**Kick-off: AC servo motor with holding brake, 174 mm flange**

Builders of machine tools and large robots need a servo motor for ball screws and heavy joint reducers. It must hold an axis when power fails, and know its position at restart. We expect 10,000 a year.

**Performance**
- 30 N m at stall, 100 N m peak, 5.5 kW at 3000 rpm, 4000 rpm top speed, from a 200 V amplifier.
- Holds at least 35 N m with the power off. Releases on 24 V, less 10%.
- At least one million counts a turn. The turn count survives a power cut; the cabinet supplies 5 V and a 6 V battery line.
- Shaft load of 1960 N radial at mid-taper and 590 N axial. Bearing life of 20,000 h at an average of 1000 rpm.

**Fits the customer's machine**
- Flange 174 mm square, register 114.3 +0/−0.025 mm and 3.2 mm high, four M12 bolts with washers on a 200 mm circle, tightened from behind.
- Shaft end 102 mm out: taper 1 in 10, 32 mm gauge diameter, 7 mm key, M20 x 1.5 thread.
- Existing cables: power connector of shell size 22, brake connector of shell size 10SL.
- No more than 350 mm behind the flange face. Motors stand side by side at 200 mm pitch.
- Aim for 29 kg. Fitters hoist it by two M8 eyebolts.

**Environment**
- Coolant splash, IP65. Air up to 40 °C, with no fan.

**Cost and manufacture**
- Factory cost below 600 dollars.
- We make motors and drive components on our own lines. Our press dies release one finished piece a stroke, so plan sheet parts around that. Nothing may be filed or scraped to fit at assembly.

---

## What the shaft and the air gap must carry

Stations are in mm from the flange face, toward the rear.

- **Continuous power:** 5.5 kW at 3000 rpm is 17.5 N m, so stall at 30 N m sets the winding and 100 N m sets the iron.
- **Shaft load:** 1960 N acts 68.5 mm ahead of the front bearing's middle, and the bearings stand 242 mm apart. The front one carries 1960 × 310.5 / 242 = 2.5 kN, the rear one 0.56 kN.
- **Shaft stress:** in the 32.7 mm neck behind the taper, bending of 87 N m gives 25 MPa and 100 N m of torque gives 15 MPa, about 36 MPa combined. At the front bearing's circlip groove, 37.5 mm across, 117 N m gives 23 MPa, or about 90 with a notch factor of 4. That is low for 42CrMo4, so interfaces and bearings set the diameters.

## The bolt circle limits the body

A 26 mm spot face for an M12 washer, on a 200 mm circle, leaves 2 × (100 − 13) = 174 mm across the diagonal flats. The body is an octagon 171 across its flats. That decides the wall, and the length limit decides the winding.

| Choice | Alternative | Why it loses |
|---|---|---|
| The stator core is the outside wall | Core in a 4 mm casing | Iron behind the tightest slot falls from 8.7 to 4.7 mm, less than half of a 14 mm tooth. It also adds a piece and a thermal joint. |
| One coil on each of 12 teeth; ends 12 mm high | Lapped winding, ends about 35 mm high | Adds 46 mm to a length of 316, past the limit of 350. |
| Brake at the front | Brake behind the rotor | Puts a 30 W coil beside the encoder. |
| Two friction discs | One disc | 35 N m would need 1090 N of spring force instead of 720 N for 46 N m. |
| Encoder with its own bearings | Code disc on the motor shaft | The motor's rear bearing floats with 0.02 mm of play. On a code track of 18.5 mm radius that reads as up to 3.7 minutes of arc. |

Connectors point upward, so neighbours at 200 mm pitch stay clear.

## Torque from a 100 mm rotor

The rotor is 100 mm across its band and 144 mm long, with a 0.7 mm air gap. Stall asks for 30 / (2π × 0.05² × 0.144) = 13 kPa of shear at the gap, and peak for 44 kPa. Eight poles of crowned neodymium magnets supply the field. The coils have 44 turns of 1.4 mm wire, four in parallel per phase. An estimated 31 A at stall is then 7.75 A per coil, or 5 A/mm².

Eight poles and twelve teeth cog every 15°. Offsetting the rotor's two halves by 7.5° cancels the first harmonic. Each sheet's keyway stands half that offset from a pole, so turning the rear sheets over makes the step. The cost aim decides this: one die serves both halves.

At 4000 rpm a 30 g magnet pulls outward with about 250 N. The 0.5 mm glass band then sees about 18 MPa.

The stator's flux alternates at up to 267 Hz, so its sheets are 0.35 mm thick. The rotor's flux is nearly steady, so 0.5 mm serves. Punching rotor sheets from the stator's bore would save steel, but our dies free one piece a stroke. The rotor therefore has its own strip.

## Holding torque in the front casting

Twelve springs of 60 N press four friction faces at 57.5 mm mean radius: 720 × 4 × 0.0575 × 0.28 = 46 N m. Wear of 0.2 mm takes about 2 N off each spring and leaves more than 40 N m.

Lifting 720 N across a 0.3 mm gap takes about 240 ampere-turns. At 21.6 V and 100 °C the coil gives about 495, which leaves room for wear. Shims under the fixed plate set the gap without hand fitting. Stainless guides carry little flux past the gap.

## Bearings that stay seated when hot

The front 6208 locates the shaft. Its casting is grey iron because an aluminium seat would open by 9e-6 × 80 × 80 K = 0.06 mm. The rear 6206 slides against a wave spring in a steel sleeve, shrunk into the aluminium rear casting.

Four M6 tie bolts clamp end ring, core and rear casting. With 5.5 kN left in each, friction holds 4 × 5500 × 0.15 × 0.084 = 277 N m against the 100 N m peak. Dowels locate the core and earth it. One dowel hole is a radial slot, since aluminium and steel grow differently over 168 mm.

## Making 10,000 a year

| Pieces | Material | Process and what it asks |
|---|---|---|
| Front casting | cast iron | sand cast, turned; draft, and ribs that feed the heavy places |
| End ring, rear casting, encoder base | aluminium A380 | die cast, turned; draft and cored holes |
| Stator sheets, 422 | electrical steel M270-35A | progressive die |
| Rotor sheets, 288 | electrical steel M400-50A | progressive die |
| Shaft | alloy steel 42CrMo4 | turned, milled, ground between centres |
| Bearing sleeve | steel C45 | turned, ground |
| Balance plates | aluminium 5052-H32 | blanked, bored |
| Bearing keeper | steel DC01 | blanked |
| Brake magnet body | mild steel S235 | turned from thick tube |
| Armature, centre plate, brake plate | mild steel S235 | blanked, ground |
| Brake discs; linings | steel C45; bakelite | blanked; pressed hot |
| Brake hub | sintered steel | pressed to shape, bore ground |
| Brake guides; encoder spindle | stainless steel 303 | turned; the spindle's tenon milled |
| Tooth insulators | PPS-GF40 | moulded |
| Coupling, encoder cover | PBT-GF30 | moulded; the coupling's slots milled |
| Slot liners, wedges | PET | cut |
| Tie bolts | bolt steel 23MnB4 | headed, thread rolled |
| Brake springs | spring steel | coiled |
| Encoder spacer; lock ring | free-cutting steel 11SMnPb30; brass C360 | turned |
| Encoder board | FR4 | etched |

Bearings, magnets, seals, receptacles, other fasteners and encoder chips are bought.

The encoder coupling grips its tenons by 0.04 mm. Limits of 0.025 on the shaft's tenon and 0.02 on the slots could use up 0.045, and any play there swamps single counts. Tenons and slots are therefore milled within 0.01, which leaves 0.02 of grip, of which heat takes about 0.01. Finer milling is the price. Creep and wear of the hot plastic aren't in that sum; an endurance run must show that they leave no play, or the slots need a steel spring.

## Leads that can be drawn out

Three phase leads and an earth lead, each 6 mm², loop behind the end turns. The slack lets their crimped pins be drawn out of the pedestal and clicked into the receptacle. The brake's leads loop in front of its magnet. The winding's thermistor plugs into the encoder board. The battery feeds only the turn counter.

## Closing it, and opening it again

1. Wind and varnish the stator, then clamp it between its end pieces.
2. Build the rotor, with hub and rear bearing.
3. Fit front bearing, keeper and brake in the front casting.
4. Energise the brake and pass the rotor through it. The hub's pointed splines find both discs before the bearing's press fit begins.
5. Guide this drive end into the stator and tighten four M6 screws, sunk below the flange face.
6. Press in the shaft seal, then fit coupling, encoder and cover.

The encoder comes off from the rear with the motor in place. The brake needs the motor off the machine and the rotor drawn on a fixture.

## Check against the brief

| Target | Verdict |
|---|---|
| 30 and 100 N m, 5.5 kW, 4000 rpm, 200 V | To be tested. About 180 V is estimated at 3000 rpm, so 4000 rpm needs a weakened field. |
| Hold 35 N m | Not shown yet: 46 new and over 40 worn assume a friction of 0.28. Worn, 35 N m needs 0.22, to be proved on hot linings; below that, the springs must be stronger. |
| Release at 24 V less 10% | To be tested; the ampere-turns suffice on paper. |
| One million counts, turns kept | Met: 22 bits is 4.2 million, with a battery-fed turn counter. That the coupling stays free of play is to be tested. |
| Shaft load, 20,000 h | To be tested. With the shaft pointing down, the rotor's weight and the wave spring add about 200 N to the 590 N, and the front bearing carries 0.56 × 2.5 + 1.8 × 0.79 = 2.82 kN. A 6208 of 29 kN would last only about 18,000 h, so one rated at 32 kN is bought: (32 / 2.82)³ million turns is about 24,000 h at 1000 rpm. With the motor level, 2.66 kN gives about 29,000 h. The grease's life at running heat has still to be worked out. |
| Machine and cable interfaces | Met: register 114.275 to 114.3 and 3.2 high, four 13.5 holes on 200, shaft end 102 out with the taper, key and thread asked for, shells 22 and 10SL. The rear lug and feet stand within 8 to 10 mm of three mounting bolts' axes, so these take a long hex key or a spanner, not a straight socket. |
| 350 mm long, 200 mm pitch | Met: 316 long, 174 wide. |
| 29 kg | Missed: about 33 kg estimated. |
| Two M8 eyebolts | Met: tapped 17 deep at opposite top corners. DIN 580 rates one M8 eyebolt at 140 kg straight up, against 33 kg. |
| IP65 | To be tested. Seals, O-rings, gaskets and sealant close the joints, and varnish and paint the core. |
| 40 °C air, no fan | To be tested. The winding is estimated near 120 °C and the encoder near 100 °C, with chips rated to 125 °C. |
| No filing or scraping | Met: picked shims take up the stacks. |
| 600 dollars | Not costed. The missing casing, the single rotor die and the sintered hub serve it, but pieces and assembly must be priced before release. |

The core's length, needed for peak torque, costs the extra mass; eight windows in each rotor sheet already save about 2 kg. Will the buyer take 33 kg, or less torque, at stall as well as at peak, from a shorter core? Other weak spots stay open:
- The linings may wear only 0.2 mm. Past that the brake can drag, burn out and drop a hanging axis, so the amplifier would have to check at every start that it holds 35 N m, and at every release that the shaft runs free. The buyer must be asked whether it can; if not, the brake needs a wear sensor.
- The round dowel hole can leave the hot core about 0.1 mm off centre in the 0.7 mm gap. The magnetic pull and cogging that this adds are still to be calculated.

A shorter core would need its winding, rotor and tie bolts worked out anew, and isn't in the model below. Its release waits for the buyer's answers on mass and on the brake check, and for the pricing, tests and sums still open above.

design.py (build123d, millimetres) builds the pieces and their assembly, and ends with product, the parts list, where each made piece names the folder of its shop programs. Its other words: bodies: what moves as one, the first standing still; joins: how the copies of a body hold; joints: a tree, each at 0 in the pose drawn; after: joints that move first; stops: copies that meet at the end of a range; springs: their two ends; cables: drawn only; order: each copy with the way it comes from, and how far; show: about six seconds of the product at work; stands: false if it is held, hung or bolted down; mounted: what a wall, door or bench holds; in_place: wound, tied or threaded where it sits; yearly: how many are made in a year; spec: the ratings, loads, sizes and flows of such a product; drives: what moves each axis; tools: tool points with their payload; tolerances: datums, sizes and fits that matter, by piece. Part 1 of 3:

FILE: design.py
"""AC servo motor, 174 flange, 30 N m, with a holding brake in front and an absolute encoder behind.

Every piece is built with z along the shaft, toward the encoder, and y up.
"""
import functools
import math

from build123d import *


# ---- Stations along the shaft, from the flange face
AXIS_HEIGHT = 87
RING_AT = 54
CORE_AT = 82
CORE_END = 230
REAR_AT = 275
BODY_AF = 171  # the octagon across its flats

# ---- Front casting
FLANGE = 174
FLANGE_T = 10
FLANGE_CORNER_R, FLANGE_BLEND_R, FLANGE_CHAMFER = 114, 6, 0.8
PILOT_D, PILOT_H = 114.29, 3.2  # 114.3 h6, the register of the 174 frame
MOUNT_PCD, MOUNT_D = 200, 13.5  # four M12 bolts
MOUNT_BOSS_D, MOUNT_SEAT_D, MOUNT_SEAT_AT = 24.5, 26, 12  # spot faces to DIN 974-1, for ISO 7089 washers; one scallops the lug
FRONT_DRAFT = 2.3
SAND_STOCK, SAND_DRAFT = 2, 1.5
RIB_SIDE = 50.5  # four ribs carry the flange screws
FLANGE_SCREW_XY = (44.5, 78)
FLANGE_SCREW_SINK, FLANGE_SCREW_BORE = 6.5, 11
FRONT_LUG_X, FRONT_LUG_AT, FRONT_LUG_R = -51, 20.5, 10
LIFT_THREAD = 17  # M8 eyebolts to DIN 580 (shank 13) or JIS B 1168 (shank 15) seat on their collars
PATCH_D, PATCH_AT, PATCH_H = 30, 21, 0.3
BRAKE_PAD, BRAKE_PAD_AT, BRAKE_PAD_TOP, BRAKE_PAD_BORE = 26, 37.5, 93, 16.5
PAD_CORNER_R, PAD_ROOT_R = 3, 5
SEAL_D, SEAL_W = 90, 7
FRONT_ROOM_D, FRONT_FLOOR = 159, 8
FRONT_BOSS_D, FRONT_LIP_D = 99, 72
BRAKE_LAND_W = 16
FEED_COVE_R, FEED_RIB_H, FEED_RIB_R = 12, 5, 2  # the ways by which screw ribs, lands and bearing boss are fed as they freeze
SPIGOT_D, SPIGOT_L, SPIGOT_PLAY = 162, 6, 0.1
FRONT_BEARING = (40, 80, 18)  # 6208: bore, outside, width
FRONT_BEARING_AT = 8
KEEPER_D, KEEPER_BORE, KEEPER_T, KEEPER_PCD = 99, 70, 2.5, 89.5
KEEPER_NIP = 0.2  # the outer ring stands so far proud of its boss, so that the keeper clamps it

# ---- End ring and rear casting
DIE_STOCK, DIE_DRAFT, CORE_DRAFT, DIE_FILLET = 0.5, 1, 2, 0.8
RING_L = CORE_AT - RING_AT
RING_RIB_L, RING_RIB_END_R = 23.5, 2
RING_BORE, RING_WEB = 154, 4
RING_GROOVE_D, RING_GROOVE_W, RING_GROOVE_AT = 159.7, 2, -3  # O-ring 159 x 1.5, squeezed 23%
ROOM_AF = 162
TIE_R, TIE_ANGLE, TIE_HOLE, TIE_BOSS_D, TIE_SINK, TIE_BORE = 84, 22.5, 6.6, 12.5, 6, 11
TIE_L, TIE_THREAD_L, TIE_SHANK_D, TIE_HEAD = 200, 20, 5.35, (10, 6, 5)  # head: diameter, height, key
TIE_SEAL = (10, 6.7, 1)  # bonded seal, whose steel ring bears the bolt's load: outside, bore, thickness
DOWEL_ANGLE, DOWEL_D, DOWEL_L, DOWEL_FIT = 67.5, 6, 16, 0.03  # pressed into bare holes of castings and core, which they locate and earth
DOWEL_FLOAT = 0.3  # each way along the line of the dowels, in the core's slot for the lower one, whose flanks grip it
REAR_L = REAR_AT - CORE_END
REAR_PARTING = 27
REAR_WALL, TIE_WAIST = 5, 32
PEDESTAL, PEDESTAL_AT, PEDESTAL_TOP, PEDESTAL_BORE, PEDESTAL_ROOT_R = 42, 24, 105, 33, 2
REAR_LUG_X, REAR_LUG_R = 54, 9
LUG_CORE_XY = (45.5, 80)
FOOT_X, FOOT_D, FOOT_BORE = 52, 18, 10
REAR_BEARING = (30, 62, 16)  # 6206
REAR_BEARING_AT, REAR_BEARING_PLAY = 251, 0.02  # its outer ring slides as the shaft grows
REAR_BOSS_D, REAR_BOSS_AT = 74, 20
SLEEVE_D, SLEEVE_FIT, SLEEVE_LEAD = 66, 0.09, 0.6  # the steel sleeve in which it slides is still 0.04 tight at 100 C
SLEEVE_CLOSURE, SLEEVE_NOSE = 0.04, 6  # its bore closes so much in the boss; a tapered nose keeps it free of the stiff floor
SLEEVE_L = REAR_L - REAR_WALL - REAR_BOSS_AT
EARTH_XY, EARTH_BOSS_H = (-12, -54), 9
SENSOR_LEAD_X, SENSOR_LEAD_HOLE = 44.5, 6  # the thermistor's plug passes the hole
COVER_GROOVE_D, COVER_GROOVE_W, COVER_GROOVE_H = 102, 2.8, 1.55  # O-ring 100 x 2, squeezed 22%

# ---- Stator: 12 tooth coils of 44 turns, as four stars in parallel. With the magnets at 100 C: 30 N m at 31 A, 102 N m at 115 A, 180 V at 3000 rpm
STATOR_SHEET, ROTOR_SHEET = 0.35, 0.5  # the stator's flux alternates at up to 267 Hz; a sheet more or less brings each stack within 0.25 of its length
STATOR_SHEETS = int((CORE_END - CORE_AT) / STATOR_SHEET)
STATOR_PITCH = (CORE_END - CORE_AT - STATOR_SHEET) / (STATOR_SHEETS - 1)  # with the varnish between the sheets
TEETH = 12
STATOR_BORE = 101.4
TOOTH_W, SLOT_MOUTH, SHOE_R, YOKE_R, SLOT_BACK_W = 14, 4, 54, 74.5, 18.5
SLOT_CORNER_R = 1
PEG_R, PEG_D = 76.5, 3
LINER_T, LINER_GAP, LINER_PROUD = 0.5, 5, 2.5  # out of each end of the core: 3 of creepage from wire to iron
LINER_L = CORE_END - CORE_AT + 2 * LINER_PROUD
WEDGE_W, WEDGE_T = 9, 1.5
COIL_IN, COIL_OUT = 55.4, 73.9  # along the tooth
COIL_BUILD_IN, COIL_BUILD_OUT, COIL_BUILD_END = 5.5, 10, 8  # a lane of 3.5 stays free for the needle
COIL_BEND_R = 1.5
SADDLE_H, SADDLE_WALL, CHEEK_T = LINER_PROUD + COIL_BEND_R, 2, 1.6
INNER_CHEEK_AT, OUTER_CHEEK_AT = 51.6, YOKE_R + 0.1  # both stand behind the liners' ends
PHASE_RINGS = (70.5, 64.5, 58.5)  # radii at which the links of U, V and W lie

# ---- Rotor: 8 poles; the offset of its two halves cancels the first harmonic of the cogging, and the magnets' width and crown the second
POLES, MAGNET_ROWS, SKEW = 8, 4, 7.5
ROTOR_AT, ROTOR_L = 84, 144
ROTOR_SHEETS = round(ROTOR_L / ROTOR_SHEET)
ROTOR_D, BAND_T = 100, 0.5
ROTOR_FLAT, ROTOR_RIB_R, ROTOR_BORE = 44.5, 47, 42
WINDOW_IN, WINDOW_OUT, SPOKE_W = 27, 39.5, 5
MAGNET_W, MAGNET_EDGE, MAGNET_GAP = 27, 2.5, 0.3  # the gaps between rows take up the tolerances of stack and magnets
MAGNET_PITCH = ROTOR_L / MAGNET_ROWS
MAGNET_L = MAGNET_PITCH - MAGNET_GAP
BALANCE_T = 4
ROTOR_SHIM = (52, ROTOR_BORE + 0.1, 0.5)  # DIN 988, picked from 0.2 to 0.8 to fill the room under the circlip

# ---- Shaft
SHAFT_OUT = 102
THREAD_D, THREAD_PITCH, RELIEF_D, RELIEF_W = 20, 1.5, 17.6, 3
TAPER, TAPER_D, TAPER_L, TAPER_TIP_AT, TAPER_END_AT = 0.1, 32, 58, -80, -15  # 1 in 10, gauged at 32
TAPER_TIP_D = TAPER_D - TAPER * TAPER_L
NECK_D = TAPER_TIP_D + TAPER * (TAPER_END_AT - TAPER_TIP_AT)
SEAL_TRACK_D, SEAL_TRACK_AT = 35, -7
FRONT_SEAT_AT, COLLAR_D, REAR_SHOULDER_D = 3, 54, 36
FRONT_LEAD_D = 39.9  # the land before the circlip slides into the bearing, and steers the hub into the brake
BEARING_FIT, SHRINK_FIT, KEY_FIT = 0.01, 0.04, 0.03  # k5; r6 under the hub and the rotor core, both also keyed and clipped; P9
CORE_FIT, BALANCE_FIT = 0.06, 0.08  # the widest punched bore still drives by friction, and the aluminium plates are still tight at 125 C
CORE_BORE, BALANCE_BORE = (ROTOR_BORE + SHRINK_FIT - fit for fit in (CORE_FIT, BALANCE_FIT))
CLIP_T, CLIP_GROOVE_W, CLIP_GROOVE_DEPTH = 1.75, 1.85, 1.25  # DIN 471, 40, 42 and 48
STUB_D, STUB_AT, TENON_W, TENON_H = 16, 267.5, 3, 4.4
SHAFT_END = STUB_AT + TENON_H
KEY_H = 7
OUTPUT_KEY = (7, 28, -51.5, 10)  # width, length, middle, height of the keyway's floor
HUB_KEY = (8, 25, 49, 20)
ROTOR_KEYS = [(8, 70, ROTOR_AT + quarter * ROTOR_L / 4, 17) for quarter in (1, 3)]  # one under each half of the core
ROTOR_CLIP_AT = ROTOR_AT + ROTOR_L + BALANCE_T + ROTOR_SHIM[2]
# As delivered, the nut is run up against its unsprung washer; tightened on a hub, it goes 4 further and is filled by the thread
SPRING_WASHER_T, SPRING_WASHER_FREE, SPRING_WASHER_SPLIT = 4, 8, 10

# ---- Brake: 12 springs of 60 N on the four faces of two discs, at 58 mean radius, hold 46 N m at a friction of 0.28, and 43 when worn
# At 21.6 V the coil lifts them over a gap of 0.58 at 100 C and of 0.5 at 140 C, so that the linings may wear 0.2 in all
BRAKE_AT = FRONT_BEARING_AT + FRONT_BEARING[2]
BRAKE_D, BRAKE_PLAY, BRAKE_BORE, BRAKE_T = 152, 0.15, 100, 22
POLE_BORE, POLE_T = 86, 6  # a shoe widens the inner pole
BRAKE_COIL_IN, BRAKE_COIL_OUT, BRAKE_COIL_H = 55, 65, 17.5
BRAKE_RING_R = 70.5  # springs, guides and screws
BRAKE_MOUNT_ANGLE, BRAKE_GUIDE_ANGLE, BRAKE_SPRING_ANGLE = 30, 60, 15
BRAKE_SPRINGS, SPRING_D, SPRING_WIRE, SPRING_COILS, SPRING_FREE = 12, 7.5, 1.2, 8, 22
POCKET_D, POCKET_H = 8, 16
LEAD_NOTCH_D, LEAD_HOLE_D, LEAD_HOLE_ANGLE = 10, 6, 52
BRAKE_COIL_R = (BRAKE_COIL_IN + BRAKE_COIL_OUT) / 2
BRAKE_GAP, ARMATURE_T, CENTRE_PLATE_T, PLATE_T, PLATE_BORE = 0.3, 4.8, 1.8, 4.8, 98
GUIDE_D, GUIDE_BORE, GUIDE_PLAY, SCREW_NOTCH_W = 9, 4.3, 0.5, 10.5
PLATE_HOLE, PLATE_SINK_D = 4.5, 9  # ISO 10642 M4, flush: 3.3 of air stay between the brake and the end turns
SHIM = (8, 4.1, 0.3)  # DIN 988, one on each guide, picked from 0.1 to 0.6 to set the gap between 0.25 and 0.3
DISC_D, DISC_T, LINING_BORE, LINING_T = 130, 1.5, 100, 1
ARMATURE_AT = BRAKE_AT + BRAKE_T + BRAKE_GAP
LINED_T = DISC_T + 2 * LINING_T
CENTRE_PLATE_AT = ARMATURE_AT + ARMATURE_T + LINED_T
PLATE_AT = CENTRE_PLATE_AT + CENTRE_PLATE_T + LINED_T
DISCS_AT = [z - LINING_T - DISC_T for z in (CENTRE_PLATE_AT, PLATE_AT)]
GUIDE_L = PLATE_AT - SHIM[2] - BRAKE_AT - BRAKE_T
HUB_AT, HUB_L, HUB_BORE = 35, 28, 48  # so long that it is in both discs before the bearing's press fit begins
SPLINES, SPLINE_ROOT_D, SPLINE_TIP_D, SPLINE_W, SPLINE_PLAY = 20, 62, 68, 5, 0.1
SPLINE_LEAD, SPLINE_LEAD_L, SPLINE_LEDGE = 1.7, 2, 0.2  # its pointed nose finds a disc that lies 1.5 aside or 3 degrees round

# ---- Encoder, from the rear face
ENCODER_PILOT_D, ENCODER_PILOT_H, ENCODER_WELL_D = 30, 3, 22
ENCODER_FOOT_T, ENCODER_SCREW_R, ENCODER_EAR_W = 3, 39.5, 10
ENCODER_CUP_D, ENCODER_CUP_WALL, ENCODER_TUBE_D, ENCODER_LIP_D = 52, 2, 22, 13.5
ENCODER_BEARING, ENCODER_BOND = (8, 16, 5), 0.03  # 688, and the play for retaining compound on both of its rings
ENCODER_BEARING_AT, ENCODER_LIP_T, ENCODER_SPACER_D, ENCODER_SPACER_L, PRELOAD_ROOM = 7, 2.4, 15.8, 2, 1
ENCODER_WELL_TOP = ENCODER_BEARING_AT - ENCODER_LIP_T
ENCODER_TUBE_H = ENCODER_BEARING_AT + 2 * ENCODER_BEARING[2] + ENCODER_SPACER_L + PRELOAD_ROOM
SPINDLE_TIP_AT, SPINDLE_COLLAR_D, SPINDLE_FLANGE_D, SPINDLE_FLANGE_AT = 0.1, 10.4, 20, 21
LOCK_RING_D, LOCK_RING_L, LOCK_RING_LEAD, LOCK_RING_FIT = 11, 2.5, 0.3, 0.04  # pressed on along the spindle, through the lip, until the wave washer is at its fitted height
LOCK_RING_BORE = ENCODER_BEARING[0] - ENCODER_BOND - LOCK_RING_FIT
CODE_DISC_D, CODE_DISC_T, CODE_DISC_AT, CODE_TRACK_R = 44, 1, 23.5, 18.5
CODE_DISC_BORE, DISC_PILOT_D = 8, 7.6  # room to push the track true to the running axis
TURN_MAGNET_D, TURN_MAGNET_L, TURN_POCKET_D, TURN_POCKET_H = 4, 2, 4.1, 1.5
BOARD_D, BOARD_T, BOARD_AT, BOARD_SCREW_R, BOARD_SCREW_ANGLE, BOARD_HOLE = 60, 1.6, 27, 26, 45, 2.7
SIGNAL_HEADER_XY, SENSOR_HEADER_XY = (0, 8), (17, 0)
COUPLING_D, COUPLING_BORE, COUPLING_L, COUPLING_AT, COUPLING_GRIP = 14, 5, 10.8, 268.1, 0.04  # 0.6 of end play each way takes up the stack of the housing
SLOT_LEAD_W, SLOT_LEAD_H = 0.8, 1.4  # a tenon enters 0.6 aside or 8 degrees round
SLOT_STOCK = 0.15  # moulded on each flank, and milled off to hold the grip

# ---- Red cover
COVER_H, COVER_WALL = 9, 2.5
CAP_AF, CAP_H = 72, 41
CAP_RIB_W, CAP_RIB_XY, CAP_RIB_H, CAP_GUSSET = 2, (21.5, 29.5), 38, 7
COVER_SCREW_R, COVER_WELL_D = 61, 9
SIGNAL_PAD_W, SIGNAL_PAD_TOP, SIGNAL_AT, SIGNAL_BORE = 39, 39.5, 32, 11.4
SIGNAL_SCREW_X, SIGNAL_SCREW_AT, SIGNAL_FLANGE_T = 15, 36.5, 3
SIGNAL_GROOVE_D, SIGNAL_GROOVE_W, SIGNAL_GROOVE_AT = 9.2, 2, 1.6  # O-ring 9 x 1.5, squeezed 22% in the bore, whatever the screws do

# ---- Receptacles to MIL-DTL-5015: flange, its thickness, screw spacing, barrel, its length, rear shell
POWER_SHELL = (41.3, 3, 31.75, 34.9, 19, 31.8)  # size 22
BRAKE_SHELL = (25.4, 2.6, 18.26, 15.9, 14, 15.9)  # size 10SL
POWER_PIN, BRAKE_PIN = 5.5, 2.3  # from the middle
REAR_SHELL_L, WIRE_SEAL_L = 7, 4
GASKET_T, GASKET_FITTED = 1, 0.8
TERMINAL_T, LOCK_WASHER_T = 1, 0.5
PUSH_FIT = 0.04  # caps and tube stretch 0.3 over their barrels, and are drawn as fitted
TUBE_D, TUBE_L = 39.2, 40
LABEL, LABEL_AT, FILM_T = 50, 202, 0.2
PACKET_W, PACKET_L, PACKET_AT, PACKET_OFF = 60, 55, 202.5, 3

# Metric coarse threads: pitch
PITCH = {2.5: 0.45, 3: 0.5, 4: 0.7, 5: 0.8, 6: 1, 8: 1.25}
DRILL_POINT = 140


def tan(degrees):
    return math.tan(math.radians(degrees))


def polar(radius, degrees):
    return radius * math.cos(math.radians(degrees)), radius * math.sin(math.radians(degrees))


def circle_of(radius, count, start=0):
    return [polar(radius, start + 360 * k / count) for k in range(count)]


def quarters(x, y):
    return [(x, y), (-y, x), (-x, -y), (y, -x)]


def square_of(side, middle):
    """Corners of a screw pattern on a top face: (x, z)."""
    return [(x, middle + z) for x, z in quarters(side / 2, side / 2)]


FLANGE_SCREWS = quarters(*FLANGE_SCREW_XY)
MOUNT_HOLES = circle_of(MOUNT_PCD / 2, 4, 45)
KEEPER_SCREWS = circle_of(KEEPER_PCD / 2, 4)
BRAKE_MOUNTS = circle_of(BRAKE_RING_R, 4, BRAKE_MOUNT_ANGLE)
BRAKE_GUIDES = circle_of(BRAKE_RING_R, 4, BRAKE_GUIDE_ANGLE)
BRAKE_POCKETS = circle_of(BRAKE_RING_R, BRAKE_SPRINGS, BRAKE_SPRING_ANGLE)
TIES = circle_of(TIE_R, 4, TIE_ANGLE)
DOWELS = circle_of(TIE_R, 2, DOWEL_ANGLE)
ENCODER_SCREWS = circle_of(ENCODER_SCREW_R, 4, 45)
COVER_SCREWS = circle_of(COVER_SCREW_R, 4, 45)
BOARD_SCREWS = circle_of(BOARD_SCREW_R, 4, BOARD_SCREW_ANGLE)
BRAKE_SHELL_SCREWS = square_of(BRAKE_SHELL[2], BRAKE_PAD_AT)
POWER_SHELL_SCREWS = square_of(POWER_SHELL[2], PEDESTAL_AT)
SIGNAL_SCREWS = [(-SIGNAL_SCREW_X, SIGNAL_SCREW_AT), (SIGNAL_SCREW_X, SIGNAL_SCREW_AT)]
FRONT_LUG_TOP = FLANGE / 2 - FRONT_LUG_AT * tan(FRONT_DRAFT)
REAR_AF = BODY_AF + 2 * REAR_PARTING * tan(DIE_DRAFT)  # at the parting line
# Depths of full thread
KEEPER_THREAD, BRAKE_MOUNT_THREAD, GUIDE_THREAD, SHELL_THREAD, RING_THREAD, REAR_THREAD, EARTH_THREAD, BOARD_THREAD = 9, 9.5, 8.5, 7.5, 14.5, 8.8, 8.3, 5.5

FLIP = Rot(180, 0, 0)  # a hole or screw that enters from the front
UPRIGHT = Rot(-90, 0, 0)  # one that enters from above


# ---- Sketches and tools that several pieces share
def level(z):
    return Plane.XY.offset(z)


def plan(y):
    """A sketch plane seen from below at height y: its x and y are the piece's x and z."""
    return Plane.XZ.offset(-y)


def half_section(points, rounds=(), radius=1):
    """A (radius, z) outline to revolve, with the corners numbered in rounds filleted."""
    with BuildSketch(Plane.XZ) as section:
        Polygon(*points, align=None)
        if rounds:
            fillet([section.vertices().sort_by_distance(points[k])[0] for k in rounds], radius)
    return section.sketch


def octagon(af, z=0, corner=1.0):
    with BuildSketch(level(z)) as outline:
        RegularPolygon(af / 2, 8, major_radius=False, rotation=22.5)
        fillet(outline.vertices(), corner)
    return outline.sketch


def discs(places, d, z):
    with BuildSketch(level(z)) as outline:
        with Locations(*places):
            Circle(d / 2)
    return outline.sketch


def annulus(outer, inner, z=0):
    with BuildSketch(level(z)) as outline:
        Circle(outer / 2)
        Circle(inner / 2, mode=Mode.SUBTRACT)
    return outline.sketch


def tap_drill(d):
    return round((d - PITCH[d]) * 20 + 0.01) / 20


def drill_depth(d, thread):
    return thread + 2 * PITCH[d]


def tapped_hole(d, thread):
    """A blind tapped hole, down from z = 0, with its chamfer and the drill's point."""
    core, depth = tap_drill(d) / 2, drill_depth(d, thread)
    with BuildPart() as hole:
        revolve(half_section([(0, 1), (d / 2 + 0.2, 1), (d / 2 + 0.2, 0), (d / 2, -0.2), (d / 2, -thread), (core, -thread), (core, -depth), (0, -depth - core / tan(DRILL_POINT / 2))]), Axis.Z)
    return hole.part


def dowel_hole():
    """Reamed tight, as deep as half the dowel and 1 more."""
    r, depth = (DOWEL_D - DOWEL_FIT) / 2, DOWEL_L / 2 + 1
    with BuildPart() as hole:
        revolve(half_section([(0, 0), (r + 0.3, 0), (r, -0.3), (r, -depth), (r - 0.1, -depth), (r - 0.1, -depth - 1), (0, -depth - 1 - (r - 0.1) / tan(DRILL_POINT / 2))]), Axis.Z)
    return hole.part


def core_pin(d, depth, draft=CORE_DRAFT):
    """A drafted pin of the die, down from z = 0."""
    with BuildPart() as pin:
        Cone(d / 2 - depth * tan(draft), d / 2, depth, align=(Align.CENTER, Align.CENTER, Align.MAX))
    return pin.part


def edges_at(builder, z):
    return [edge for edge in builder.edges() if all(abs((edge @ t).Z - z) < 0.001 for t in (0, 0.5, 1))]


def at_level(places, z, turn=Location()):
    return [Pos(x, y, z) * turn for x, y in places]


def on_top(places, y):
    return [Pos(x, y, z) * UPRIGHT for x, z in places]


# ---- Housing
def corner_outline(half, side, z):
    """What is left open at one corner of the square: beside a screw rib and above a slanted flat."""
    slant, far = half * math.sqrt(2), FLANGE / 2 + 8
    with BuildSketch(level(z)) as outline:
        Polygon((side, far), (side, slant - side), (far, slant - far), (far, far), align=None)
    return outline.sketch


def front_corner(with_lug):
    """The sand that forms one corner behind the flange."""
    top = RING_AT + SAND_STOCK + 1
    with BuildPart() as sand:
        loft([corner_outline(FLANGE / 2 - z * tan(FRONT_DRAFT), RIB_SIDE + (RING_AT - z - 10) * tan(1), z) for z in (FLANGE_T, top)], ruled=True)
        if with_lug:
            reach, back = -FRONT_LUG_X + FRONT_LUG_R, FRONT_LUG_AT + FRONT_LUG_R
            with BuildSketch(Plane.YZ.offset(RIB_SIDE + 2)) as lug:
                Polygon((0, 0), (reach + back * tan(1) - 0.3, 0), (reach - 0.3, back), (0, back), align=None)
                fillet(lug.vertices().sort_by_distance((reach, back))[0], FRONT_LUG_R)
            extrude(amount=FLANGE, mode=Mode.SUBTRACT)
        inner = [e for e in sand.edges() if min(max(v.X, v.Y) for v in e.vertices()) < FLANGE / 2 + 7 and min(v.Z for v in e.vertices()) < top - 1
                 and max(e.center().X, e.center().Y) < FLANGE / 2 + 7 and not sand_is_smooth(sand.part, e)]
        fillet(inner, 2.5)
    return sand.part


def sand_is_smooth(part, edge):
    first, second = [f.normal_at(edge @ 0.5) for f in part.faces() if any(edge.is_same(e) for e in f.edges())][:2]
    return first.dot(second) > 0.999


def flange_outline(grow, z):
    """The rim of the flange's face, so much larger all round."""
    with BuildSketch(level(z)) as outline:
        Rectangle(FLANGE + 2 * grow, FLANGE + 2 * grow)
        Circle(FLANGE_CORNER_R + grow, mode=Mode.INTERSECT)
        fillet(outline.vertices(), FLANGE_BLEND_R + grow)
    return outline.sketch


@functools.cache
def front_casting_raw():
    """The grey iron casting as it leaves the sand, with its machining stock."""
    face, back = -SAND_STOCK, RING_AT + SAND_STOCK
    with BuildPart() as casting:
        extrude(flange_outline(SAND_STOCK * tan(FRONT_DRAFT), face), amount=back - face, taper=FRONT_DRAFT)
        for quarter in range(4):
            add(front_corner(quarter == 1), rotation=(0, 0, 90 * quarter), mode=Mode.SUBTRACT)
        fillet([e for e in casting.edges() if min(v.Z for v in e.vertices()) > FLANGE_T - 0.1 and e.center().Z < back - 0.1 and not sand_is_smooth(casting.part, e)], 2)
        # bolt bosses behind the flange, and the pilot
        extrude(discs(MOUNT_HOLES, MOUNT_BOSS_D, FLANGE_T - 2), amount=MOUNT_SEAT_AT + 3.6 - FLANGE_T, taper=3)
        extrude(discs([(0, 0)], PILOT_D + 2 * SAND_STOCK + 0.5, face), amount=-PILOT_H, taper=3)
        # ridge from which the pad of the brake receptacle is milled
        with BuildSketch(level(face)):
            with Locations((0, BRAKE_PAD_TOP - 8)):
                Rectangle(BRAKE_PAD + 1.6, 21)
        extrude(amount=BRAKE_PAD_AT + BRAKE_PAD / 2 - face, taper=1)
        ridge = lambda: [e for e in casting.edges() if abs(e.center().X) < BRAKE_PAD / 2 + 1 and e.center().Y > BODY_AF / 2 - 1 and face + 1 < e.center().Z < RING_AT]
        fillet([e for e in ridge() if abs(e.tangent_at(0.5).Y) > 0.9], PAD_CORNER_R)
        fillet([e for e in ridge() if e.center().Y < FLANGE / 2], 1.5)
        # brake room, bearing boss and the cored bore
        room, boss, slope = FRONT_ROOM_D / 2, FRONT_BOSS_D / 2, tan(SAND_DRAFT)
        bore, lip, boss_top = FRONT_BEARING[1] / 2 - SAND_STOCK, FRONT_LIP_D / 2 - SAND_STOCK, BRAKE_AT + SAND_STOCK
        revolve(half_section([(0, back), (room, back), (room - slope * (back - FRONT_FLOOR), FRONT_FLOOR), (boss + slope * (boss_top - FRONT_FLOOR), FRONT_FLOOR), (boss, boss_top),
                              (bore, boss_top), (bore - 0.6, FRONT_BEARING_AT + SAND_STOCK), (lip, FRONT_BEARING_AT + SAND_STOCK), (lip - 0.5, face), (lip - 0.3, face - PILOT_H), (0, face - PILOT_H)],
                             rounds=(3, 6), radius=3), Axis.Z, mode=Mode.SUBTRACT)
        # a cove round the floor, and a feeding rib from each land to the boss
        fillet(max(edges_at(casting, FRONT_FLOOR), key=lambda e: e.length), FEED_COVE_R)
        with BuildSketch(level(FRONT_FLOOR - 1)):
            with PolarLocations((boss + room) / 2, 4, BRAKE_MOUNT_ANGLE):
                Rectangle(room - boss + 2, BRAKE_LAND_W)
        extrude(amount=FEED_RIB_H + 1, taper=SAND_DRAFT)
        # four lands for the brake
        with BuildSketch(level(FRONT_FLOOR - 1)):
            with PolarLocations(BRAKE_RING_R + 3, 4, BRAKE_MOUNT_ANGLE):
                RectangleRounded(21, BRAKE_LAND_W, 5)
        extrude(amount=BRAKE_AT + 6 - FRONT_FLOOR, taper=SAND_DRAFT)
        on_rib = lambda p: boss < math.hypot(p.X, p.Y) < room and FRONT_FLOOR - 1 < p.Z < BRAKE_AT and min(abs(p.X), abs(p.Y)) > BRAKE_LAND_W / 2
        fillet([e for e in casting.edges() if on_rib(e @ 0.5) and not sand_is_smooth(casting.part, e)], FEED_RIB_R)
    return casting.part


def front_face_cut():
    """What the lathe takes from the flange side."""
    pilot, seal, seal_floor = PILOT_D / 2, SEAL_D / 2, SEAL_W - PILOT_H
    return [(0, -10), (FLANGE, -10), (FLANGE, 0), (pilot, 0), (pilot, 0.6 - PILOT_H), (pilot - 0.6, -PILOT_H), (seal + 0.5, -PILOT_H), (seal, 0.8 - PILOT_H), (seal, seal_floor),
            (FRONT_LIP_D / 2, seal_floor), (FRONT_LIP_D / 2, FRONT_BEARING_AT + 3), (0, FRONT_BEARING_AT + 3)]


def front_room_cut():
    """What the lathe takes from the brake side: spigot seat, brake seat, bearing seat"""
    spigot, brake, bearing, floor = SPIGOT_D / 2, BRAKE_D / 2, FRONT_BEARING[1] / 2, RING_AT - SPIGOT_L - 0.5
    boss, boss_face = FRONT_BOSS_D / 2 + 3, BRAKE_AT - KEEPER_NIP
    return [(0, RING_AT + 5), (FLANGE, RING_AT + 5), (FLANGE, RING_AT), (spigot + 0.6, RING_AT), (spigot, RING_AT - 1.5), (spigot, floor), (brake + 0.5, floor), (brake + 0.5, BRAKE_AT + 5),
            (brake, BRAKE_AT + 4), (brake, BRAKE_AT), (boss, BRAKE_AT), (boss, boss_face), (bearing + 0.5, boss_face), (bearing, boss_face - 0.5), (bearing, FRONT_BEARING_AT), (0, FRONT_BEARING_AT)]


def make_front_casting():
    with BuildPart() as casting:
        add(front_casting_raw())
        revolve(half_section(front_face_cut()), Axis.Z, mode=Mode.SUBTRACT)
        revolve(half_section(front_room_cut()), Axis.Z, mode=Mode.SUBTRACT)
        # receptacle pad, and the flat land in front of it
        with Locations((0, BRAKE_PAD_TOP, 0)):
            Box(FLANGE, 10, RING_AT, align=(Align.CENTER, Align.MIN, Align.MIN), mode=Mode.SUBTRACT)
        with BuildSketch(plan(FLANGE / 2)):
            flank, shoulder = BRAKE_PAD / 2 + 0.4 + PAD_ROOT_R, BRAKE_PAD_AT - BRAKE_PAD / 2 + PAD_CORNER_R
            Rectangle(2 * (flank + PAD_ROOT_R), shoulder, align=(Align.CENTER, Align.MIN))
            with Locations((0, BRAKE_PAD_AT)):
                RectangleRounded(2 * (flank - PAD_ROOT_R), BRAKE_PAD, PAD_CORNER_R, mode=Mode.SUBTRACT)
            with Locations((-flank, shoulder), (flank, shoulder)):
                Circle(PAD_ROOT_R)
        extrude(amount=-10, mode=Mode.SUBTRACT)
        # chamfer round the flange's face
        with BuildPart(mode=Mode.SUBTRACT):
            extrude(flange_outline(2, 0), amount=FLANGE_CHAMFER + 1)
            extrude(flange_outline(1, FLANGE_CHAMFER + 1), amount=-FLANGE_CHAMFER - 1, taper=45, mode=Mode.SUBTRACT)
        with Locations(Pos(PATCH_AT * tan(FRONT_DRAFT) - FLANGE / 2, 0, PATCH_AT) * Rot(0, FRONT_DRAFT - 90, 0)):
            Hole(PATCH_D / 2, PATCH_H)
        with Locations(*on_top([(0, BRAKE_PAD_AT)], BRAKE_PAD_TOP)):
            Hole(BRAKE_PAD_BORE / 2, 18)
        with Locations(*on_top(BRAKE_SHELL_SCREWS, BRAKE_PAD_TOP)):
            add(tapped_hole(3, SHELL_THREAD), mode=Mode.SUBTRACT)
        with Locations(Pos(FRONT_LUG_X, FRONT_LUG_TOP, FRONT_LUG_AT) * Rot(FRONT_DRAFT - 90, 0, 0)):  # square to the sloping top, on which the eyebolt seats
            add(tapped_hole(8, LIFT_THREAD), mode=Mode.SUBTRACT)
        extrude(discs(MOUNT_HOLES, MOUNT_D, 0), amount=RING_AT, mode=Mode.SUBTRACT)
        extrude(discs(MOUNT_HOLES, MOUNT_SEAT_D, MOUNT_SEAT_AT), amount=RING_AT, mode=Mode.SUBTRACT)
        with Locations(*at_level(FLANGE_SCREWS, 0, FLIP)):
            CounterBoreHole(TIE_HOLE / 2, FLANGE_SCREW_BORE / 2, FLANGE_SCREW_SINK, RING_AT)
        with Locations(*at_level(KEEPER_SCREWS, BRAKE_AT - KEEPER_NIP)):
            add(tapped_hole(4, KEEPER_THREAD), mode=Mode.SUBTRACT)
        with Locations(*at_level(BRAKE_MOUNTS, BRAKE_AT)):
            add(tapped_hole(5, BRAKE_MOUNT_THREAD), mode=Mode.SUBTRACT)
    return casting.part


def casting_room(z):
    """The mouth of the room in the end ring and the rear casting, with bosses for tie bolts and dowels"""
    with BuildSketch(level(z)) as room:
        RegularPolygon(ROOM_AF / 2, 8, major_radius=False, rotation=22.5)
        with Locations(*TIES, *DOWELS):
            Circle(TIE_BOSS_D / 2, mode=Mode.SUBTRACT)
        fillet(room.vertices(), 4)
    return room.sketch


@functools.cache
def end_ring_raw():
    """The die casting, parted at its front face; z = 0 is that face as turned."""
    face, back = -DIE_STOCK, RING_L + DIE_STOCK
    half = BODY_AF / 2 + (RING_L - face) * tan(DIE_DRAFT)
    flat, side = half * tan(22.5), RIB_SIDE - 0.1
    with BuildPart() as ring:
        with BuildSketch(level(face)) as ribbed:
            corners = [(half, flat), (side, half + flat - side), (side, half)]
            Polygon(*[quarters(*corner)[k] for k in range(4) for corner in corners], align=None)
            fillet([v for v in ribbed.vertices() if abs(min(abs(v.X), abs(v.Y)) - side) < 0.01], 3)
            fillet([v for v in ribbed.vertices() if abs(min(abs(v.X), abs(v.Y)) - flat) < 0.01], 3)
        extrude(amount=RING_RIB_L - face, taper=DIE_DRAFT)
        fillet(edges_at(ring, RING_RIB_L), RING_RIB_END_R)
        extrude(octagon(2 * half, face, 1.5), amount=back - face, taper=DIE_DRAFT)
        extrude(discs([(0, 0)], SPIGOT_D + 2 * DIE_STOCK + 0.2, face), amount=-SPIGOT_L, taper=DIE_DRAFT)
        extrude(casting_room(back), amount=RING_WEB - back, taper=CORE_DRAFT, mode=Mode.SUBTRACT)
        fillet(edges_at(ring, RING_WEB), DIE_FILLET)
        bore = RING_BORE / 2
        revolve(half_section([(0, RING_WEB), (bore - 1, RING_WEB), (bore - 1.3, face), (bore - 1, face - SPIGOT_L), (0, face - SPIGOT_L)]), Axis.Z, mode=Mode.SUBTRACT)
        # cored holes, and pockets that lighten the bosses
        with Locations(*at_level(FLANGE_SCREWS, face, FLIP)):
            add(core_pin(4.7, 18.5, 1.3), mode=Mode.SUBTRACT)
        with Locations(*at_level(TIES, back)):
            add(core_pin(4.7, 16, 1.3), mode=Mode.SUBTRACT)
        with Locations(*at_level(DOWELS, back)):
            add(core_pin(5.5, 18.5, 1.3), mode=Mode.SUBTRACT)
        with Locations(*at_level([*circle_of(TIE_R + 1.6, 4, TIE_ANGLE), *circle_of(TIE_R + 1.6, 2, DOWEL_ANGLE)], face, FLIP)):
            add(core_pin(7, 7.8, 3), mode=Mode.SUBTRACT)
    return ring.part


def make_end_ring():
    spigot, groove, bore = (SPIGOT_D - SPIGOT_PLAY) / 2, RING_GROOVE_D / 2, RING_BORE / 2
    near, far = RING_GROOVE_AT - RING_GROOVE_W / 2, RING_GROOVE_AT + RING_GROOVE_W / 2
    with BuildPart() as ring:
        add(end_ring_raw())
        revolve(half_section([(bore, -SPIGOT_L), (spigot - 0.5, -SPIGOT_L), (spigot, 0.5 - SPIGOT_L), (spigot, near), (groove, near), (groove, far), (spigot, far), (spigot, 0), (FLANGE, 0),
                              (FLANGE, RING_L), (0, RING_L), (0, RING_WEB + 1.5), (bore, RING_WEB + 1.5)]), Axis.Z, mode=Mode.INTERSECT)
        with Locations(*at_level(FLANGE_SCREWS, 0, FLIP), *at_level(TIES, RING_L)):
            add(tapped_hole(6, RING_THREAD), mode=Mode.SUBTRACT)
        with Locations(*at_level(DOWELS, RING_L)):
            add(dowel_hole(), mode=Mode.SUBTRACT)
    return ring.part


def rear_slide_pins():
    """The hollows that the top slide and the bottom slide of the die form."""
    with BuildPart() as hollow:
        with BuildSketch(plan(PEDESTAL_TOP + DIE_STOCK)):
            with Locations((0, PEDESTAL_AT)):
                RectangleRounded(PEDESTAL_BORE, PEDESTAL_BORE, 10.5)
        extrude(amount=27, taper=1.5)
    return ([hollow.part, Pos(REAR_LUG_X, REAR_AF / 2 + 0.5, REAR_PARTING) * UPRIGHT * core_pin(6.5, 21)],
            [Pos(x, -AXIS_HEIGHT, REAR_PARTING) * Rot(90, 0, 0) * core_pin(FOOT_BORE, 19) for x in (-FOOT_X, FOOT_X)])


def pedestal_half(end):
    """The pedestal of the power receptacle, from the parting to one end, blended into the drafted top flat."""
    half, length, sense = PEDESTAL / 2 + 0.3, abs(end - REAR_PARTING), math.copysign(1, end - REAR_PARTING)
    drafted = lambda size, run: (size - run * tan(DIE_DRAFT), REAR_PARTING + sense * run)
    with BuildPart() as pedestal:
        with BuildSketch(plan(PEDESTAL_TOP + DIE_STOCK)) as outline:
            side = [drafted(half, run) for run in (-10, length)]
            Polygon(*side, *[(-x, z) for x, z in reversed(side)], align=None)
            fillet(outline.vertices(), 4)
        extrude(amount=PEDESTAL_TOP + DIE_STOCK - BODY_AF / 2 + 1)
        with BuildSketch(Plane.YZ):
            Polygon(*[drafted(REAR_AF / 2, run) for run in (-20, 40)], *[drafted(REAR_AF / 2 - 3, run) for run in (40, -20)], align=None)
        extrude(amount=half + 5, both=True)
        fillet(pedestal.faces().filter_by(lambda f: f.normal_at().Y > 0.9).sort_by(Axis.Y)[0].inner_wires()[0].edges(), PEDESTAL_ROOT_R)
        extrude(discs([(0, 0)], 2 * FLANGE, REAR_PARTING), amount=(REAR_L + DIE_STOCK if sense > 0 else 0) - REAR_PARTING, mode=Mode.INTERSECT)
    return pedestal.part


@functools.cache
def rear_casting_raw():
    """The die casting, parted through its lug and feet; z = 0 is the face that lies on the core."""
    face, back, floor = -DIE_STOCK, REAR_L + DIE_STOCK, REAR_L - REAR_WALL
    slope = tan(DIE_DRAFT)
    with BuildPart() as casting:
        # lifting lug, flush with the top flat
        with BuildSketch(plan(REAR_AF / 2)):
            with Locations((REAR_LUG_X - 20, REAR_PARTING)):
                SlotCenterToCenter(40, 2 * REAR_LUG_R)
        extrude(amount=35)
        with BuildSketch(Plane.YZ):
            Polygon((0, face), (REAR_AF / 2 - (REAR_PARTING - face) * slope, face), (REAR_AF / 2, REAR_PARTING), (REAR_AF / 2 - (back - REAR_PARTING) * slope, back), (0, back), align=None)
        extrude(amount=FLANGE, mode=Mode.INTERSECT)
        for end in (face, back):
            extrude(octagon(REAR_AF, REAR_PARTING, 1.5), amount=end - REAR_PARTING, taper=DIE_DRAFT)
        for end in (PEDESTAL_AT - PEDESTAL / 2, back):
            add(pedestal_half(end))
        with BuildSketch(plan(-AXIS_HEIGHT)):
            with Locations((-FOOT_X, REAR_PARTING), (FOOT_X, REAR_PARTING)):
                Circle(FOOT_D / 2)
        extrude(amount=-35)
        fillet(casting.edges().filter_by(GeomType.CIRCLE).group_by(Axis.Y)[0], 2)
        # room for the end turns, with the bearing boss, ribs and screw bosses on its floor
        extrude(casting_room(face), amount=floor - face, taper=CORE_DRAFT, mode=Mode.SUBTRACT)
        extrude(discs([(0, 0)], REAR_BOSS_D + 1.5, floor), amount=REAR_BOSS_AT - floor, taper=CORE_DRAFT)
        fillet(edges_at(casting, floor), 2 * DIE_FILLET)
        with BuildSketch(level(floor)):
            with PolarLocations(59, 4, 45):
                Rectangle(46, 4)
        extrude(amount=-7, taper=CORE_DRAFT)
        extrude(discs([*ENCODER_SCREWS, *COVER_SCREWS, EARTH_XY], 9.5, floor), amount=-EARTH_BOSS_H, taper=CORE_DRAFT)
        seat, pilot = SLEEVE_D / 2 - DIE_STOCK, ENCODER_PILOT_D / 2 - DIE_STOCK
        revolve(half_section([(0, REAR_BOSS_AT), (seat + 0.1, REAR_BOSS_AT), (seat - 0.5, floor - DIE_STOCK), (pilot, floor - DIE_STOCK), (pilot - 0.3, back), (0, back)]), Axis.Z, mode=Mode.SUBTRACT)
        # cored holes and the groove of the cover's O-ring
        waist, seat_at = TIE_WAIST, REAR_L - TIE_SINK
        with Locations(*at_level(TIES, face, FLIP)):
            add(core_pin(TIE_HOLE + 2 * (waist - face) * tan(1.3), waist - face, 1.3), mode=Mode.SUBTRACT)
        with Locations(*at_level(TIES, seat_at)):
            add(core_pin(TIE_HOLE + 2 * (seat_at - waist) * tan(1.3), seat_at - waist, 1.3), mode=Mode.SUBTRACT)
        with Locations(*at_level(TIES, back)):
            add(core_pin(TIE_BORE + 0.4, back - seat_at, 4), mode=Mode.SUBTRACT)
        with Locations(*at_level(DOWELS, face, FLIP)):
            add(core_pin(5, 10), mode=Mode.SUBTRACT)
        with Locations(*at_level(DOWELS, back)):
            add(core_pin(7.5, 30, 1.8), mode=Mode.SUBTRACT)
        with Locations((*LUG_CORE_XY, REAR_PARTING + REAR_LUG_R)):
            add(core_pin(5, 13), mode=Mode.SUBTRACT)
        with Locations((SENSOR_LEAD_X, 0, back)):
            add(core_pin(SENSOR_LEAD_HOLE + 0.4, back - floor, 4), mode=Mode.SUBTRACT)
        inner, outer, depth = (COVER_GROOVE_D - COVER_GROOVE_W) / 2, (COVER_GROOVE_D + COVER_GROOVE_W) / 2, REAR_L - COVER_GROOVE_H
        revolve(half_section([(inner - 0.15, back), (inner + 0.1, depth), (outer - 0.1, depth), (outer + 0.15, back)]), Axis.Z, mode=Mode.SUBTRACT)
        for pins in rear_slide_pins():
            add(pins, mode=Mode.SUBTRACT)
    return casting.part


def rear_bore_cut():
    """The sleeve's seat and the encoder's pilot, bored in one chucking"""
    seat, pilot, floor = SLEEVE_D / 2, ENCODER_PILOT_D / 2, REAR_L - REAR_WALL
    return [(0, REAR_BOSS_AT - 1), (seat + 1.5, REAR_BOSS_AT - 1), (seat, REAR_BOSS_AT + 0.5), (seat, floor), (pilot, floor), (pilot, REAR_L + 1), (0, REAR_L + 1)]


def make_rear_casting():
    with BuildPart() as casting:
        add(rear_casting_raw())
        with Locations((0, PEDESTAL_TOP, 0)):
            Box(2 * FLANGE, 2 * FLANGE, REAR_L, align=(Align.CENTER, Align.MAX, Align.MIN), mode=Mode.INTERSECT)
        revolve(half_section(rear_bore_cut()), Axis.Z, mode=Mode.SUBTRACT)
        with Locations(*on_top(POWER_SHELL_SCREWS, PEDESTAL_TOP)):
            add(tapped_hole(3, SHELL_THREAD), mode=Mode.SUBTRACT)
        with Locations(*on_top([(REAR_LUG_X, REAR_PARTING)], REAR_AF / 2)):
            add(tapped_hole(8, LIFT_THREAD), mode=Mode.SUBTRACT)
        with Locations(*at_level([*ENCODER_SCREWS, *COVER_SCREWS], REAR_L)):
            add(tapped_hole(4, REAR_THREAD), mode=Mode.SUBTRACT)
        with Locations(*at_level([EARTH_XY], REAR_L - REAR_WALL - EARTH_BOSS_H, FLIP)):
            add(tapped_hole(4, EARTH_THREAD), mode=Mode.SUBTRACT)
        with Locations(*at_level(DOWELS, 0, FLIP)):
            add(dowel_hole(), mode=Mode.SUBTRACT)
    return casting.part

def make_bearing_sleeve():
    """Shrunk into the rear casting, so that the floating bearing slides on steel; sizes as ground, before it is fitted"""
    outer, bore = (SLEEVE_D + SLEEVE_FIT) / 2, (REAR_BEARING[1] + REAR_BEARING_PLAY + SLEEVE_CLOSURE) / 2
    with BuildPart() as sleeve:
        revolve(half_section([(bore + SLEEVE_LEAD, 0), (outer, 0), (outer, SLEEVE_L - SLEEVE_NOSE), (outer - SLEEVE_LEAD, SLEEVE_L), (bore, SLEEVE_L), (bore, SLEEVE_LEAD)]), Axis.Z)
    return sleeve.part


def cap_outline(inset, z, draft):
    """The encoder cap with the pad of its receptacle, inset from the outside, at height z."""
    grow = (CAP_H - z) * tan(draft) - inset
    with BuildSketch(level(z)) as outline:
        RegularPolygon(CAP_AF / 2 + grow, 8, major_radius=False, rotation=22.5)
        Rectangle(SIGNAL_PAD_W + 2 * grow, SIGNAL_PAD_TOP - 0.45 + grow, align=(Align.CENTER, Align.MIN))
        fillet(outline.vertices(), 2)
    return outline.sketch


def signal_seat():
    """The plan of the signal receptacle's flange, from the middle of its barrel."""
    back = SIGNAL_SCREW_AT - SIGNAL_AT
    with BuildSketch() as outline:
        Polygon((-8, -8), (8, -8), (SIGNAL_SCREW_X + 3.5, back - 2.5), (SIGNAL_SCREW_X + 3.5, back + 3.5), (-SIGNAL_SCREW_X - 3.5, back + 3.5), (-SIGNAL_SCREW_X - 3.5, back - 2.5), align=None)
        fillet(outline.vertices(), 2.5)
    return outline.sketch


def signal_holes():
    """What the slide of the cover's mould forms: the receptacle's bore, with a lead-in for its O-ring, and two pilot holes."""
    bore = SIGNAL_BORE / 2
    with BuildPart() as pin:
        revolve(half_section([(0, 0), (bore + 0.4, 0), (bore + 0.1, -0.5), (bore + 0.1 - 3.5 * tan(1), -4), (0, -4)]), Axis.Z)
    return [Pos(0, SIGNAL_PAD_TOP, SIGNAL_AT) * UPRIGHT * pin.part, *[place * core_pin(2.5, 7.5, 0.5) for place in on_top(SIGNAL_SCREWS, SIGNAL_PAD_TOP)]]


def make_encoder_cover():
    under, draft = COVER_H - COVER_WALL, 1.2
    with BuildPart() as cover:
        extrude(octagon(BODY_AF + 0.2, 0, 2.5), amount=COVER_H, taper=draft)
        fillet(cover.edges().group_by(Axis.Z)[-1], 1.5)
        extrude(cap_outline(0, COVER_H, draft), amount=CAP_H - COVER_H, taper=draft)
        fillet(cover.edges().group_by(Axis.Z)[-1], 0.8)
        extrude(plan(SIGNAL_PAD_TOP) * Pos(0, SIGNAL_AT) * signal_seat(), amount=2)
        # a rib on each side of the pad, and a gusset on the lower edge of each side
        with BuildSketch(level(COVER_H)):
            for side in (-1, 1):
                with Locations((side * CAP_RIB_XY[0], CAP_RIB_XY[1])):
                    Rectangle(7, CAP_RIB_W + 0.6, rotation=90 - 45 * side)
        extrude(amount=CAP_RIB_H - COVER_H, taper=draft / 2)
        for angle in (180 + 22.5, -22.5):
            corner = polar(CAP_AF / 2 / math.cos(math.radians(22.5)), angle)
            with BuildPart():
                with BuildSketch(level(COVER_H)):
                    with Locations(corner):
                        Rectangle(2 * CAP_GUSSET, CAP_RIB_W + 0.6, rotation=angle)
                extrude(amount=CAP_H - COVER_H - 1, taper=draft / 2)
                split(bisect_by=Plane((*corner, CAP_H - 1), z_dir=(*polar(1, angle), tan(35))), keep=Keep.BOTTOM)
        # the hollow side
        extrude(octagon(BODY_AF + 0.2 - 2 * COVER_WALL), amount=under, taper=draft, mode=Mode.SUBTRACT)
        extrude(cap_outline(COVER_WALL, under, draft), amount=CAP_H - COVER_WALL - under, taper=draft, mode=Mode.SUBTRACT)
        with BuildSketch(level(CAP_H - COVER_WALL)):
            with Locations(*[(x * 1.03, SIGNAL_PAD_TOP - 5.5) for x, z in SIGNAL_SCREWS]):
                RectangleRounded(6.5, 8, 1.5)
        extrude(amount=SIGNAL_SCREW_AT - 3 - CAP_H + COVER_WALL, taper=draft)
        # sealing rib, stiffening ribs and screw wells
        seal = COVER_GROOVE_D / 2
        revolve(half_section([(seal - 1, 0), (seal + 1, 0), (seal + 1.15, under), (seal - 1.15, under)]), Axis.Z)
        with BuildSketch(level(under)):
            with PolarLocations((seal + BODY_AF / 2 - 1.5) / 2, 8):
                Rectangle(BODY_AF / 2 - 1.5 - seal, 1.6)
        extrude(amount=2 - under, taper=draft)
        extrude(discs(COVER_SCREWS, COVER_WELL_D + 4.4, under), amount=-under, taper=draft)
        with Locations(*at_level(COVER_SCREWS, COVER_H)):
            add(core_pin(COVER_WELL_D, under, draft), mode=Mode.SUBTRACT)
        extrude(discs(COVER_SCREWS, 4.5, COVER_WALL), amount=-COVER_WALL, taper=draft, mode=Mode.SUBTRACT)
        add(signal_holes(), mode=Mode.SUBTRACT)
    return cover.part


def make_tie_bolt():
    """Draws end ring, core and rear casting together with 7 kN, which stretch it 0.29, so that 5.5 kN are left when the stack has settled; its M6 thread is rolled on the shank"""
    head, height, key = TIE_HEAD
    shank, run_out = TIE_SHANK_D / 2, TIE_THREAD_L - TIE_L
    with BuildPart() as bolt:
        revolve(half_section([(0, -TIE_L), (3, -TIE_L), (3, run_out), (shank, run_out), (shank, 0), (head / 2, 0), (head / 2, height - 0.6), (head / 2 - 0.6, height), (0, height)]), Axis.Z)
        with BuildSketch(level(height)):
            RegularPolygon(key / 2, 6, major_radius=False)
        extrude(amount=-0.55 * height, mode=Mode.SUBTRACT)
    return bolt.part


# ---- Stator
def slot_wall(gap):
    """One slot, about the x axis, from one lip round the back to the other lip."""
    pitch = math.radians(180 / TEETH)
    beside_tooth = lambda u, v: (u * math.cos(pitch) + v * math.sin(pitch), v * math.cos(pitch) - u * math.sin(pitch))
    root = (SHOE_R - TOOTH_W / 2 * math.sin(pitch)) / math.cos(pitch)
    side = [(SHOE_R, -gap / 2), beside_tooth(root, TOOTH_W / 2), beside_tooth(YOKE_R, TOOTH_W / 2), beside_tooth(YOKE_R, SLOT_BACK_W)]
    return side + [(x, -y) for x, y in reversed(side)]


def stator_slots():
    wall = slot_wall(SLOT_MOUTH)
    with BuildSketch() as slot:
        Polygon((STATOR_BORE / 2 - 1, -SLOT_MOUTH / 2), *wall, (STATOR_BORE / 2 - 1, SLOT_MOUTH / 2), align=None)
        fillet([slot.vertices().sort_by_distance(p)[0] for p in wall[1:-1]], SLOT_CORNER_R)
    with BuildSketch() as slots:
        with PolarLocations(0, TEETH, 180 / TEETH):
            add(slot.sketch)
    return slots.sketch


def make_stator_lamination():
    with BuildPart() as lamination:
        with BuildSketch():
            add(octagon(BODY_AF))
            Circle(STATOR_BORE / 2, mode=Mode.SUBTRACT)
            add(stator_slots(), mode=Mode.SUBTRACT)
            with PolarLocations(PEG_R, TEETH):
                Circle(PEG_D / 2, mode=Mode.SUBTRACT)
            with Locations(*TIES):
                Circle(TIE_HOLE / 2, mode=Mode.SUBTRACT)
            # the round hole locates the core, and the radial slot clocks it
            with Locations(DOWELS[0]):
                Circle((DOWEL_D - DOWEL_FIT) / 2, mode=Mode.SUBTRACT)
            with Locations(DOWELS[1]):
                SlotCenterToCenter(2 * DOWEL_FLOAT, DOWEL_D - DOWEL_FIT, rotation=DOWEL_ANGLE, mode=Mode.SUBTRACT)
        extrude(amount=STATOR_SHEET)
    return lamination.part


def make_slot_liner():
    wall = slot_wall(LINER_GAP)
    with BuildPart() as liner:
        with BuildSketch() as film:
            Polygon(*wall, align=None)
            fillet([film.vertices().sort_by_distance(p)[0] for p in wall[1:-1]], SLOT_CORNER_R)
            offset(amount=-LINER_T, mode=Mode.SUBTRACT)
            with Locations((SHOE_R, 0)):
                Rectangle(4 * LINER_T, LINER_GAP, mode=Mode.SUBTRACT)
        extrude(amount=LINER_L)
    return liner.part


def make_slot_wedge():
    with BuildPart() as wedge:
        with BuildSketch():
            RectangleRounded(WEDGE_W, LINER_L, 2)
        extrude(amount=WEDGE_T)
    return wedge.part


def make_tooth_insulator():
    """A saddle with two cheeks on the end of a tooth, which lies along x; it stands between the ends of two liners, and carries the wire over them."""
    half, height = TOOTH_W / 2 - 0.1, SADDLE_H + COIL_BUILD_END + 0.5
    span = OUTER_CHEEK_AT - INNER_CHEEK_AT
    with BuildPart() as insulator:
        with BuildSketch(Plane.YZ.offset(INNER_CHEEK_AT + CHEEK_T / 2)) as saddle:
            Polygon((-half, 0), (half, 0), (half - 0.07, SADDLE_H), (0.07 - half, SADDLE_H), align=None)
            fillet(saddle.vertices().group_by(Axis.Y)[-1], COIL_BEND_R)
        extrude(amount=span)
        with BuildSketch():
            with Locations((INNER_CHEEK_AT + CHEEK_T / 2, 0)):
                RectangleRounded(CHEEK_T, 18, 0.6)
            with Locations((OUTER_CHEEK_AT + CHEEK_T / 2, 0)):
                RectangleRounded(CHEEK_T, 24, 0.6)
        extrude(amount=height, taper=1)
        with BuildSketch():
            with Locations(((INNER_CHEEK_AT + CHEEK_T + OUTER_CHEEK_AT) / 2, 0)):
                RectangleRounded(span - CHEEK_T - 1, 2 * (half - SADDLE_WALL), 1)
        extrude(amount=SADDLE_H - SADDLE_WALL, taper=2, mode=Mode.SUBTRACT)
        with BuildSketch():
            with Locations((PEG_R, 0)):
                RectangleRounded(3.6, 5, 1)
        extrude(amount=CHEEK_T)
        extrude(discs([(PEG_R, 0)], PEG_D - 0.1, 0), amount=-3, taper=2)
    return insulator.part


def make_stator_coil():
    """z = 0 is the middle of the core. 44 turns of one 1.4 wire, laid by a needle 2.8 wide through the slot's mouth, and drawn as their envelope"""
    width, length = TOOTH_W + 2 * LINER_T, CORE_END - CORE_AT + 2 * SADDLE_H
    with BuildPart() as coil:
        for u, build in ((COIL_IN, COIL_BUILD_IN), (COIL_OUT, COIL_BUILD_OUT)):
            with BuildSketch(Plane.YZ.offset(u)):
                RectangleRounded(width + 2 * build, length + 2 * COIL_BUILD_END, build + 1)
        loft(ruled=True)
        with BuildSketch(Plane.YZ):
            RectangleRounded(width, length, COIL_BEND_R)
        extrude(amount=FLANGE / 2, mode=Mode.SUBTRACT)
        chamfer([e for e in coil.edges() if abs(e.center().X - COIL_OUT) < 0.01 and abs(abs(e.center().Y) - width / 2) < 0.01 and e.length > 100], 0.4)
    return coil.part


# ---- Rotor
def shaft_outline():
    """Diameter and station of each corner, from the thread to the encoder's stub."""
    front, hub, core, rear = FRONT_BEARING[0] + BEARING_FIT, HUB_BORE + SHRINK_FIT, ROTOR_BORE + SHRINK_FIT, REAR_BEARING[0] + BEARING_FIT
    step = lambda d, z, c=0.5: [(d - 2 * c, z), (d, z + c)]
    back = lambda d, z, c=0.5: [(d, z - c), (d - 2 * c, z)]
    groove, core_end = FRONT_BEARING_AT - CLIP_GROOVE_W / 2, ROTOR_CLIP_AT + 6
    return [*step(THREAD_D, -SHAFT_OUT, 1.2), (THREAD_D, TAPER_TIP_AT), (TAPER_TIP_D - 1, TAPER_TIP_AT), (TAPER_TIP_D + 0.5 * TAPER, TAPER_TIP_AT + 0.5), (NECK_D, TAPER_END_AT),
            (NECK_D, SEAL_TRACK_AT), (SEAL_TRACK_D, SEAL_TRACK_AT + 2), (SEAL_TRACK_D, FRONT_SEAT_AT), *step(FRONT_LEAD_D, FRONT_SEAT_AT), (FRONT_LEAD_D, groove), (front, groove), (front, BRAKE_AT), *step(hub, BRAKE_AT),
            (hub, HUB_AT + HUB_L), *step(COLLAR_D, HUB_AT + HUB_L), *back(COLLAR_D, ROTOR_AT - BALANCE_T), (core, ROTOR_AT - BALANCE_T), *back(core, core_end),
            (REAR_SHOULDER_D, core_end), *back(REAR_SHOULDER_D, REAR_BEARING_AT), (rear, REAR_BEARING_AT), *back(rear, STUB_AT - 0.5), (STUB_D, STUB_AT - 0.5), *back(STUB_D, SHAFT_END)]


# Grooves: floor diameter, station of the rear wall, width
SHAFT_GROOVES = [(RELIEF_D, TAPER_TIP_AT, RELIEF_W), (FRONT_BEARING[0] - 2 * CLIP_GROOVE_DEPTH, FRONT_BEARING_AT, CLIP_GROOVE_W), (HUB_BORE - 2 * CLIP_GROOVE_DEPTH, HUB_AT, CLIP_GROOVE_W),
                 (ROTOR_BORE - 2 * CLIP_GROOVE_DEPTH, ROTOR_CLIP_AT + CLIP_GROOVE_W, CLIP_GROOVE_W)]
CENTRE_D = 5  # centre holes of 60 degrees
CENTRE_DEPTH = CENTRE_D / 2 / tan(30)
REAR_CENTRE_D = CENTRE_D + 2 * TENON_H * tan(30)  # sunk so far that a whole centre is left under the tenon to grind on
CENTRE_PILOT_D, CENTRE_PILOT_DEPTH = 2, 10
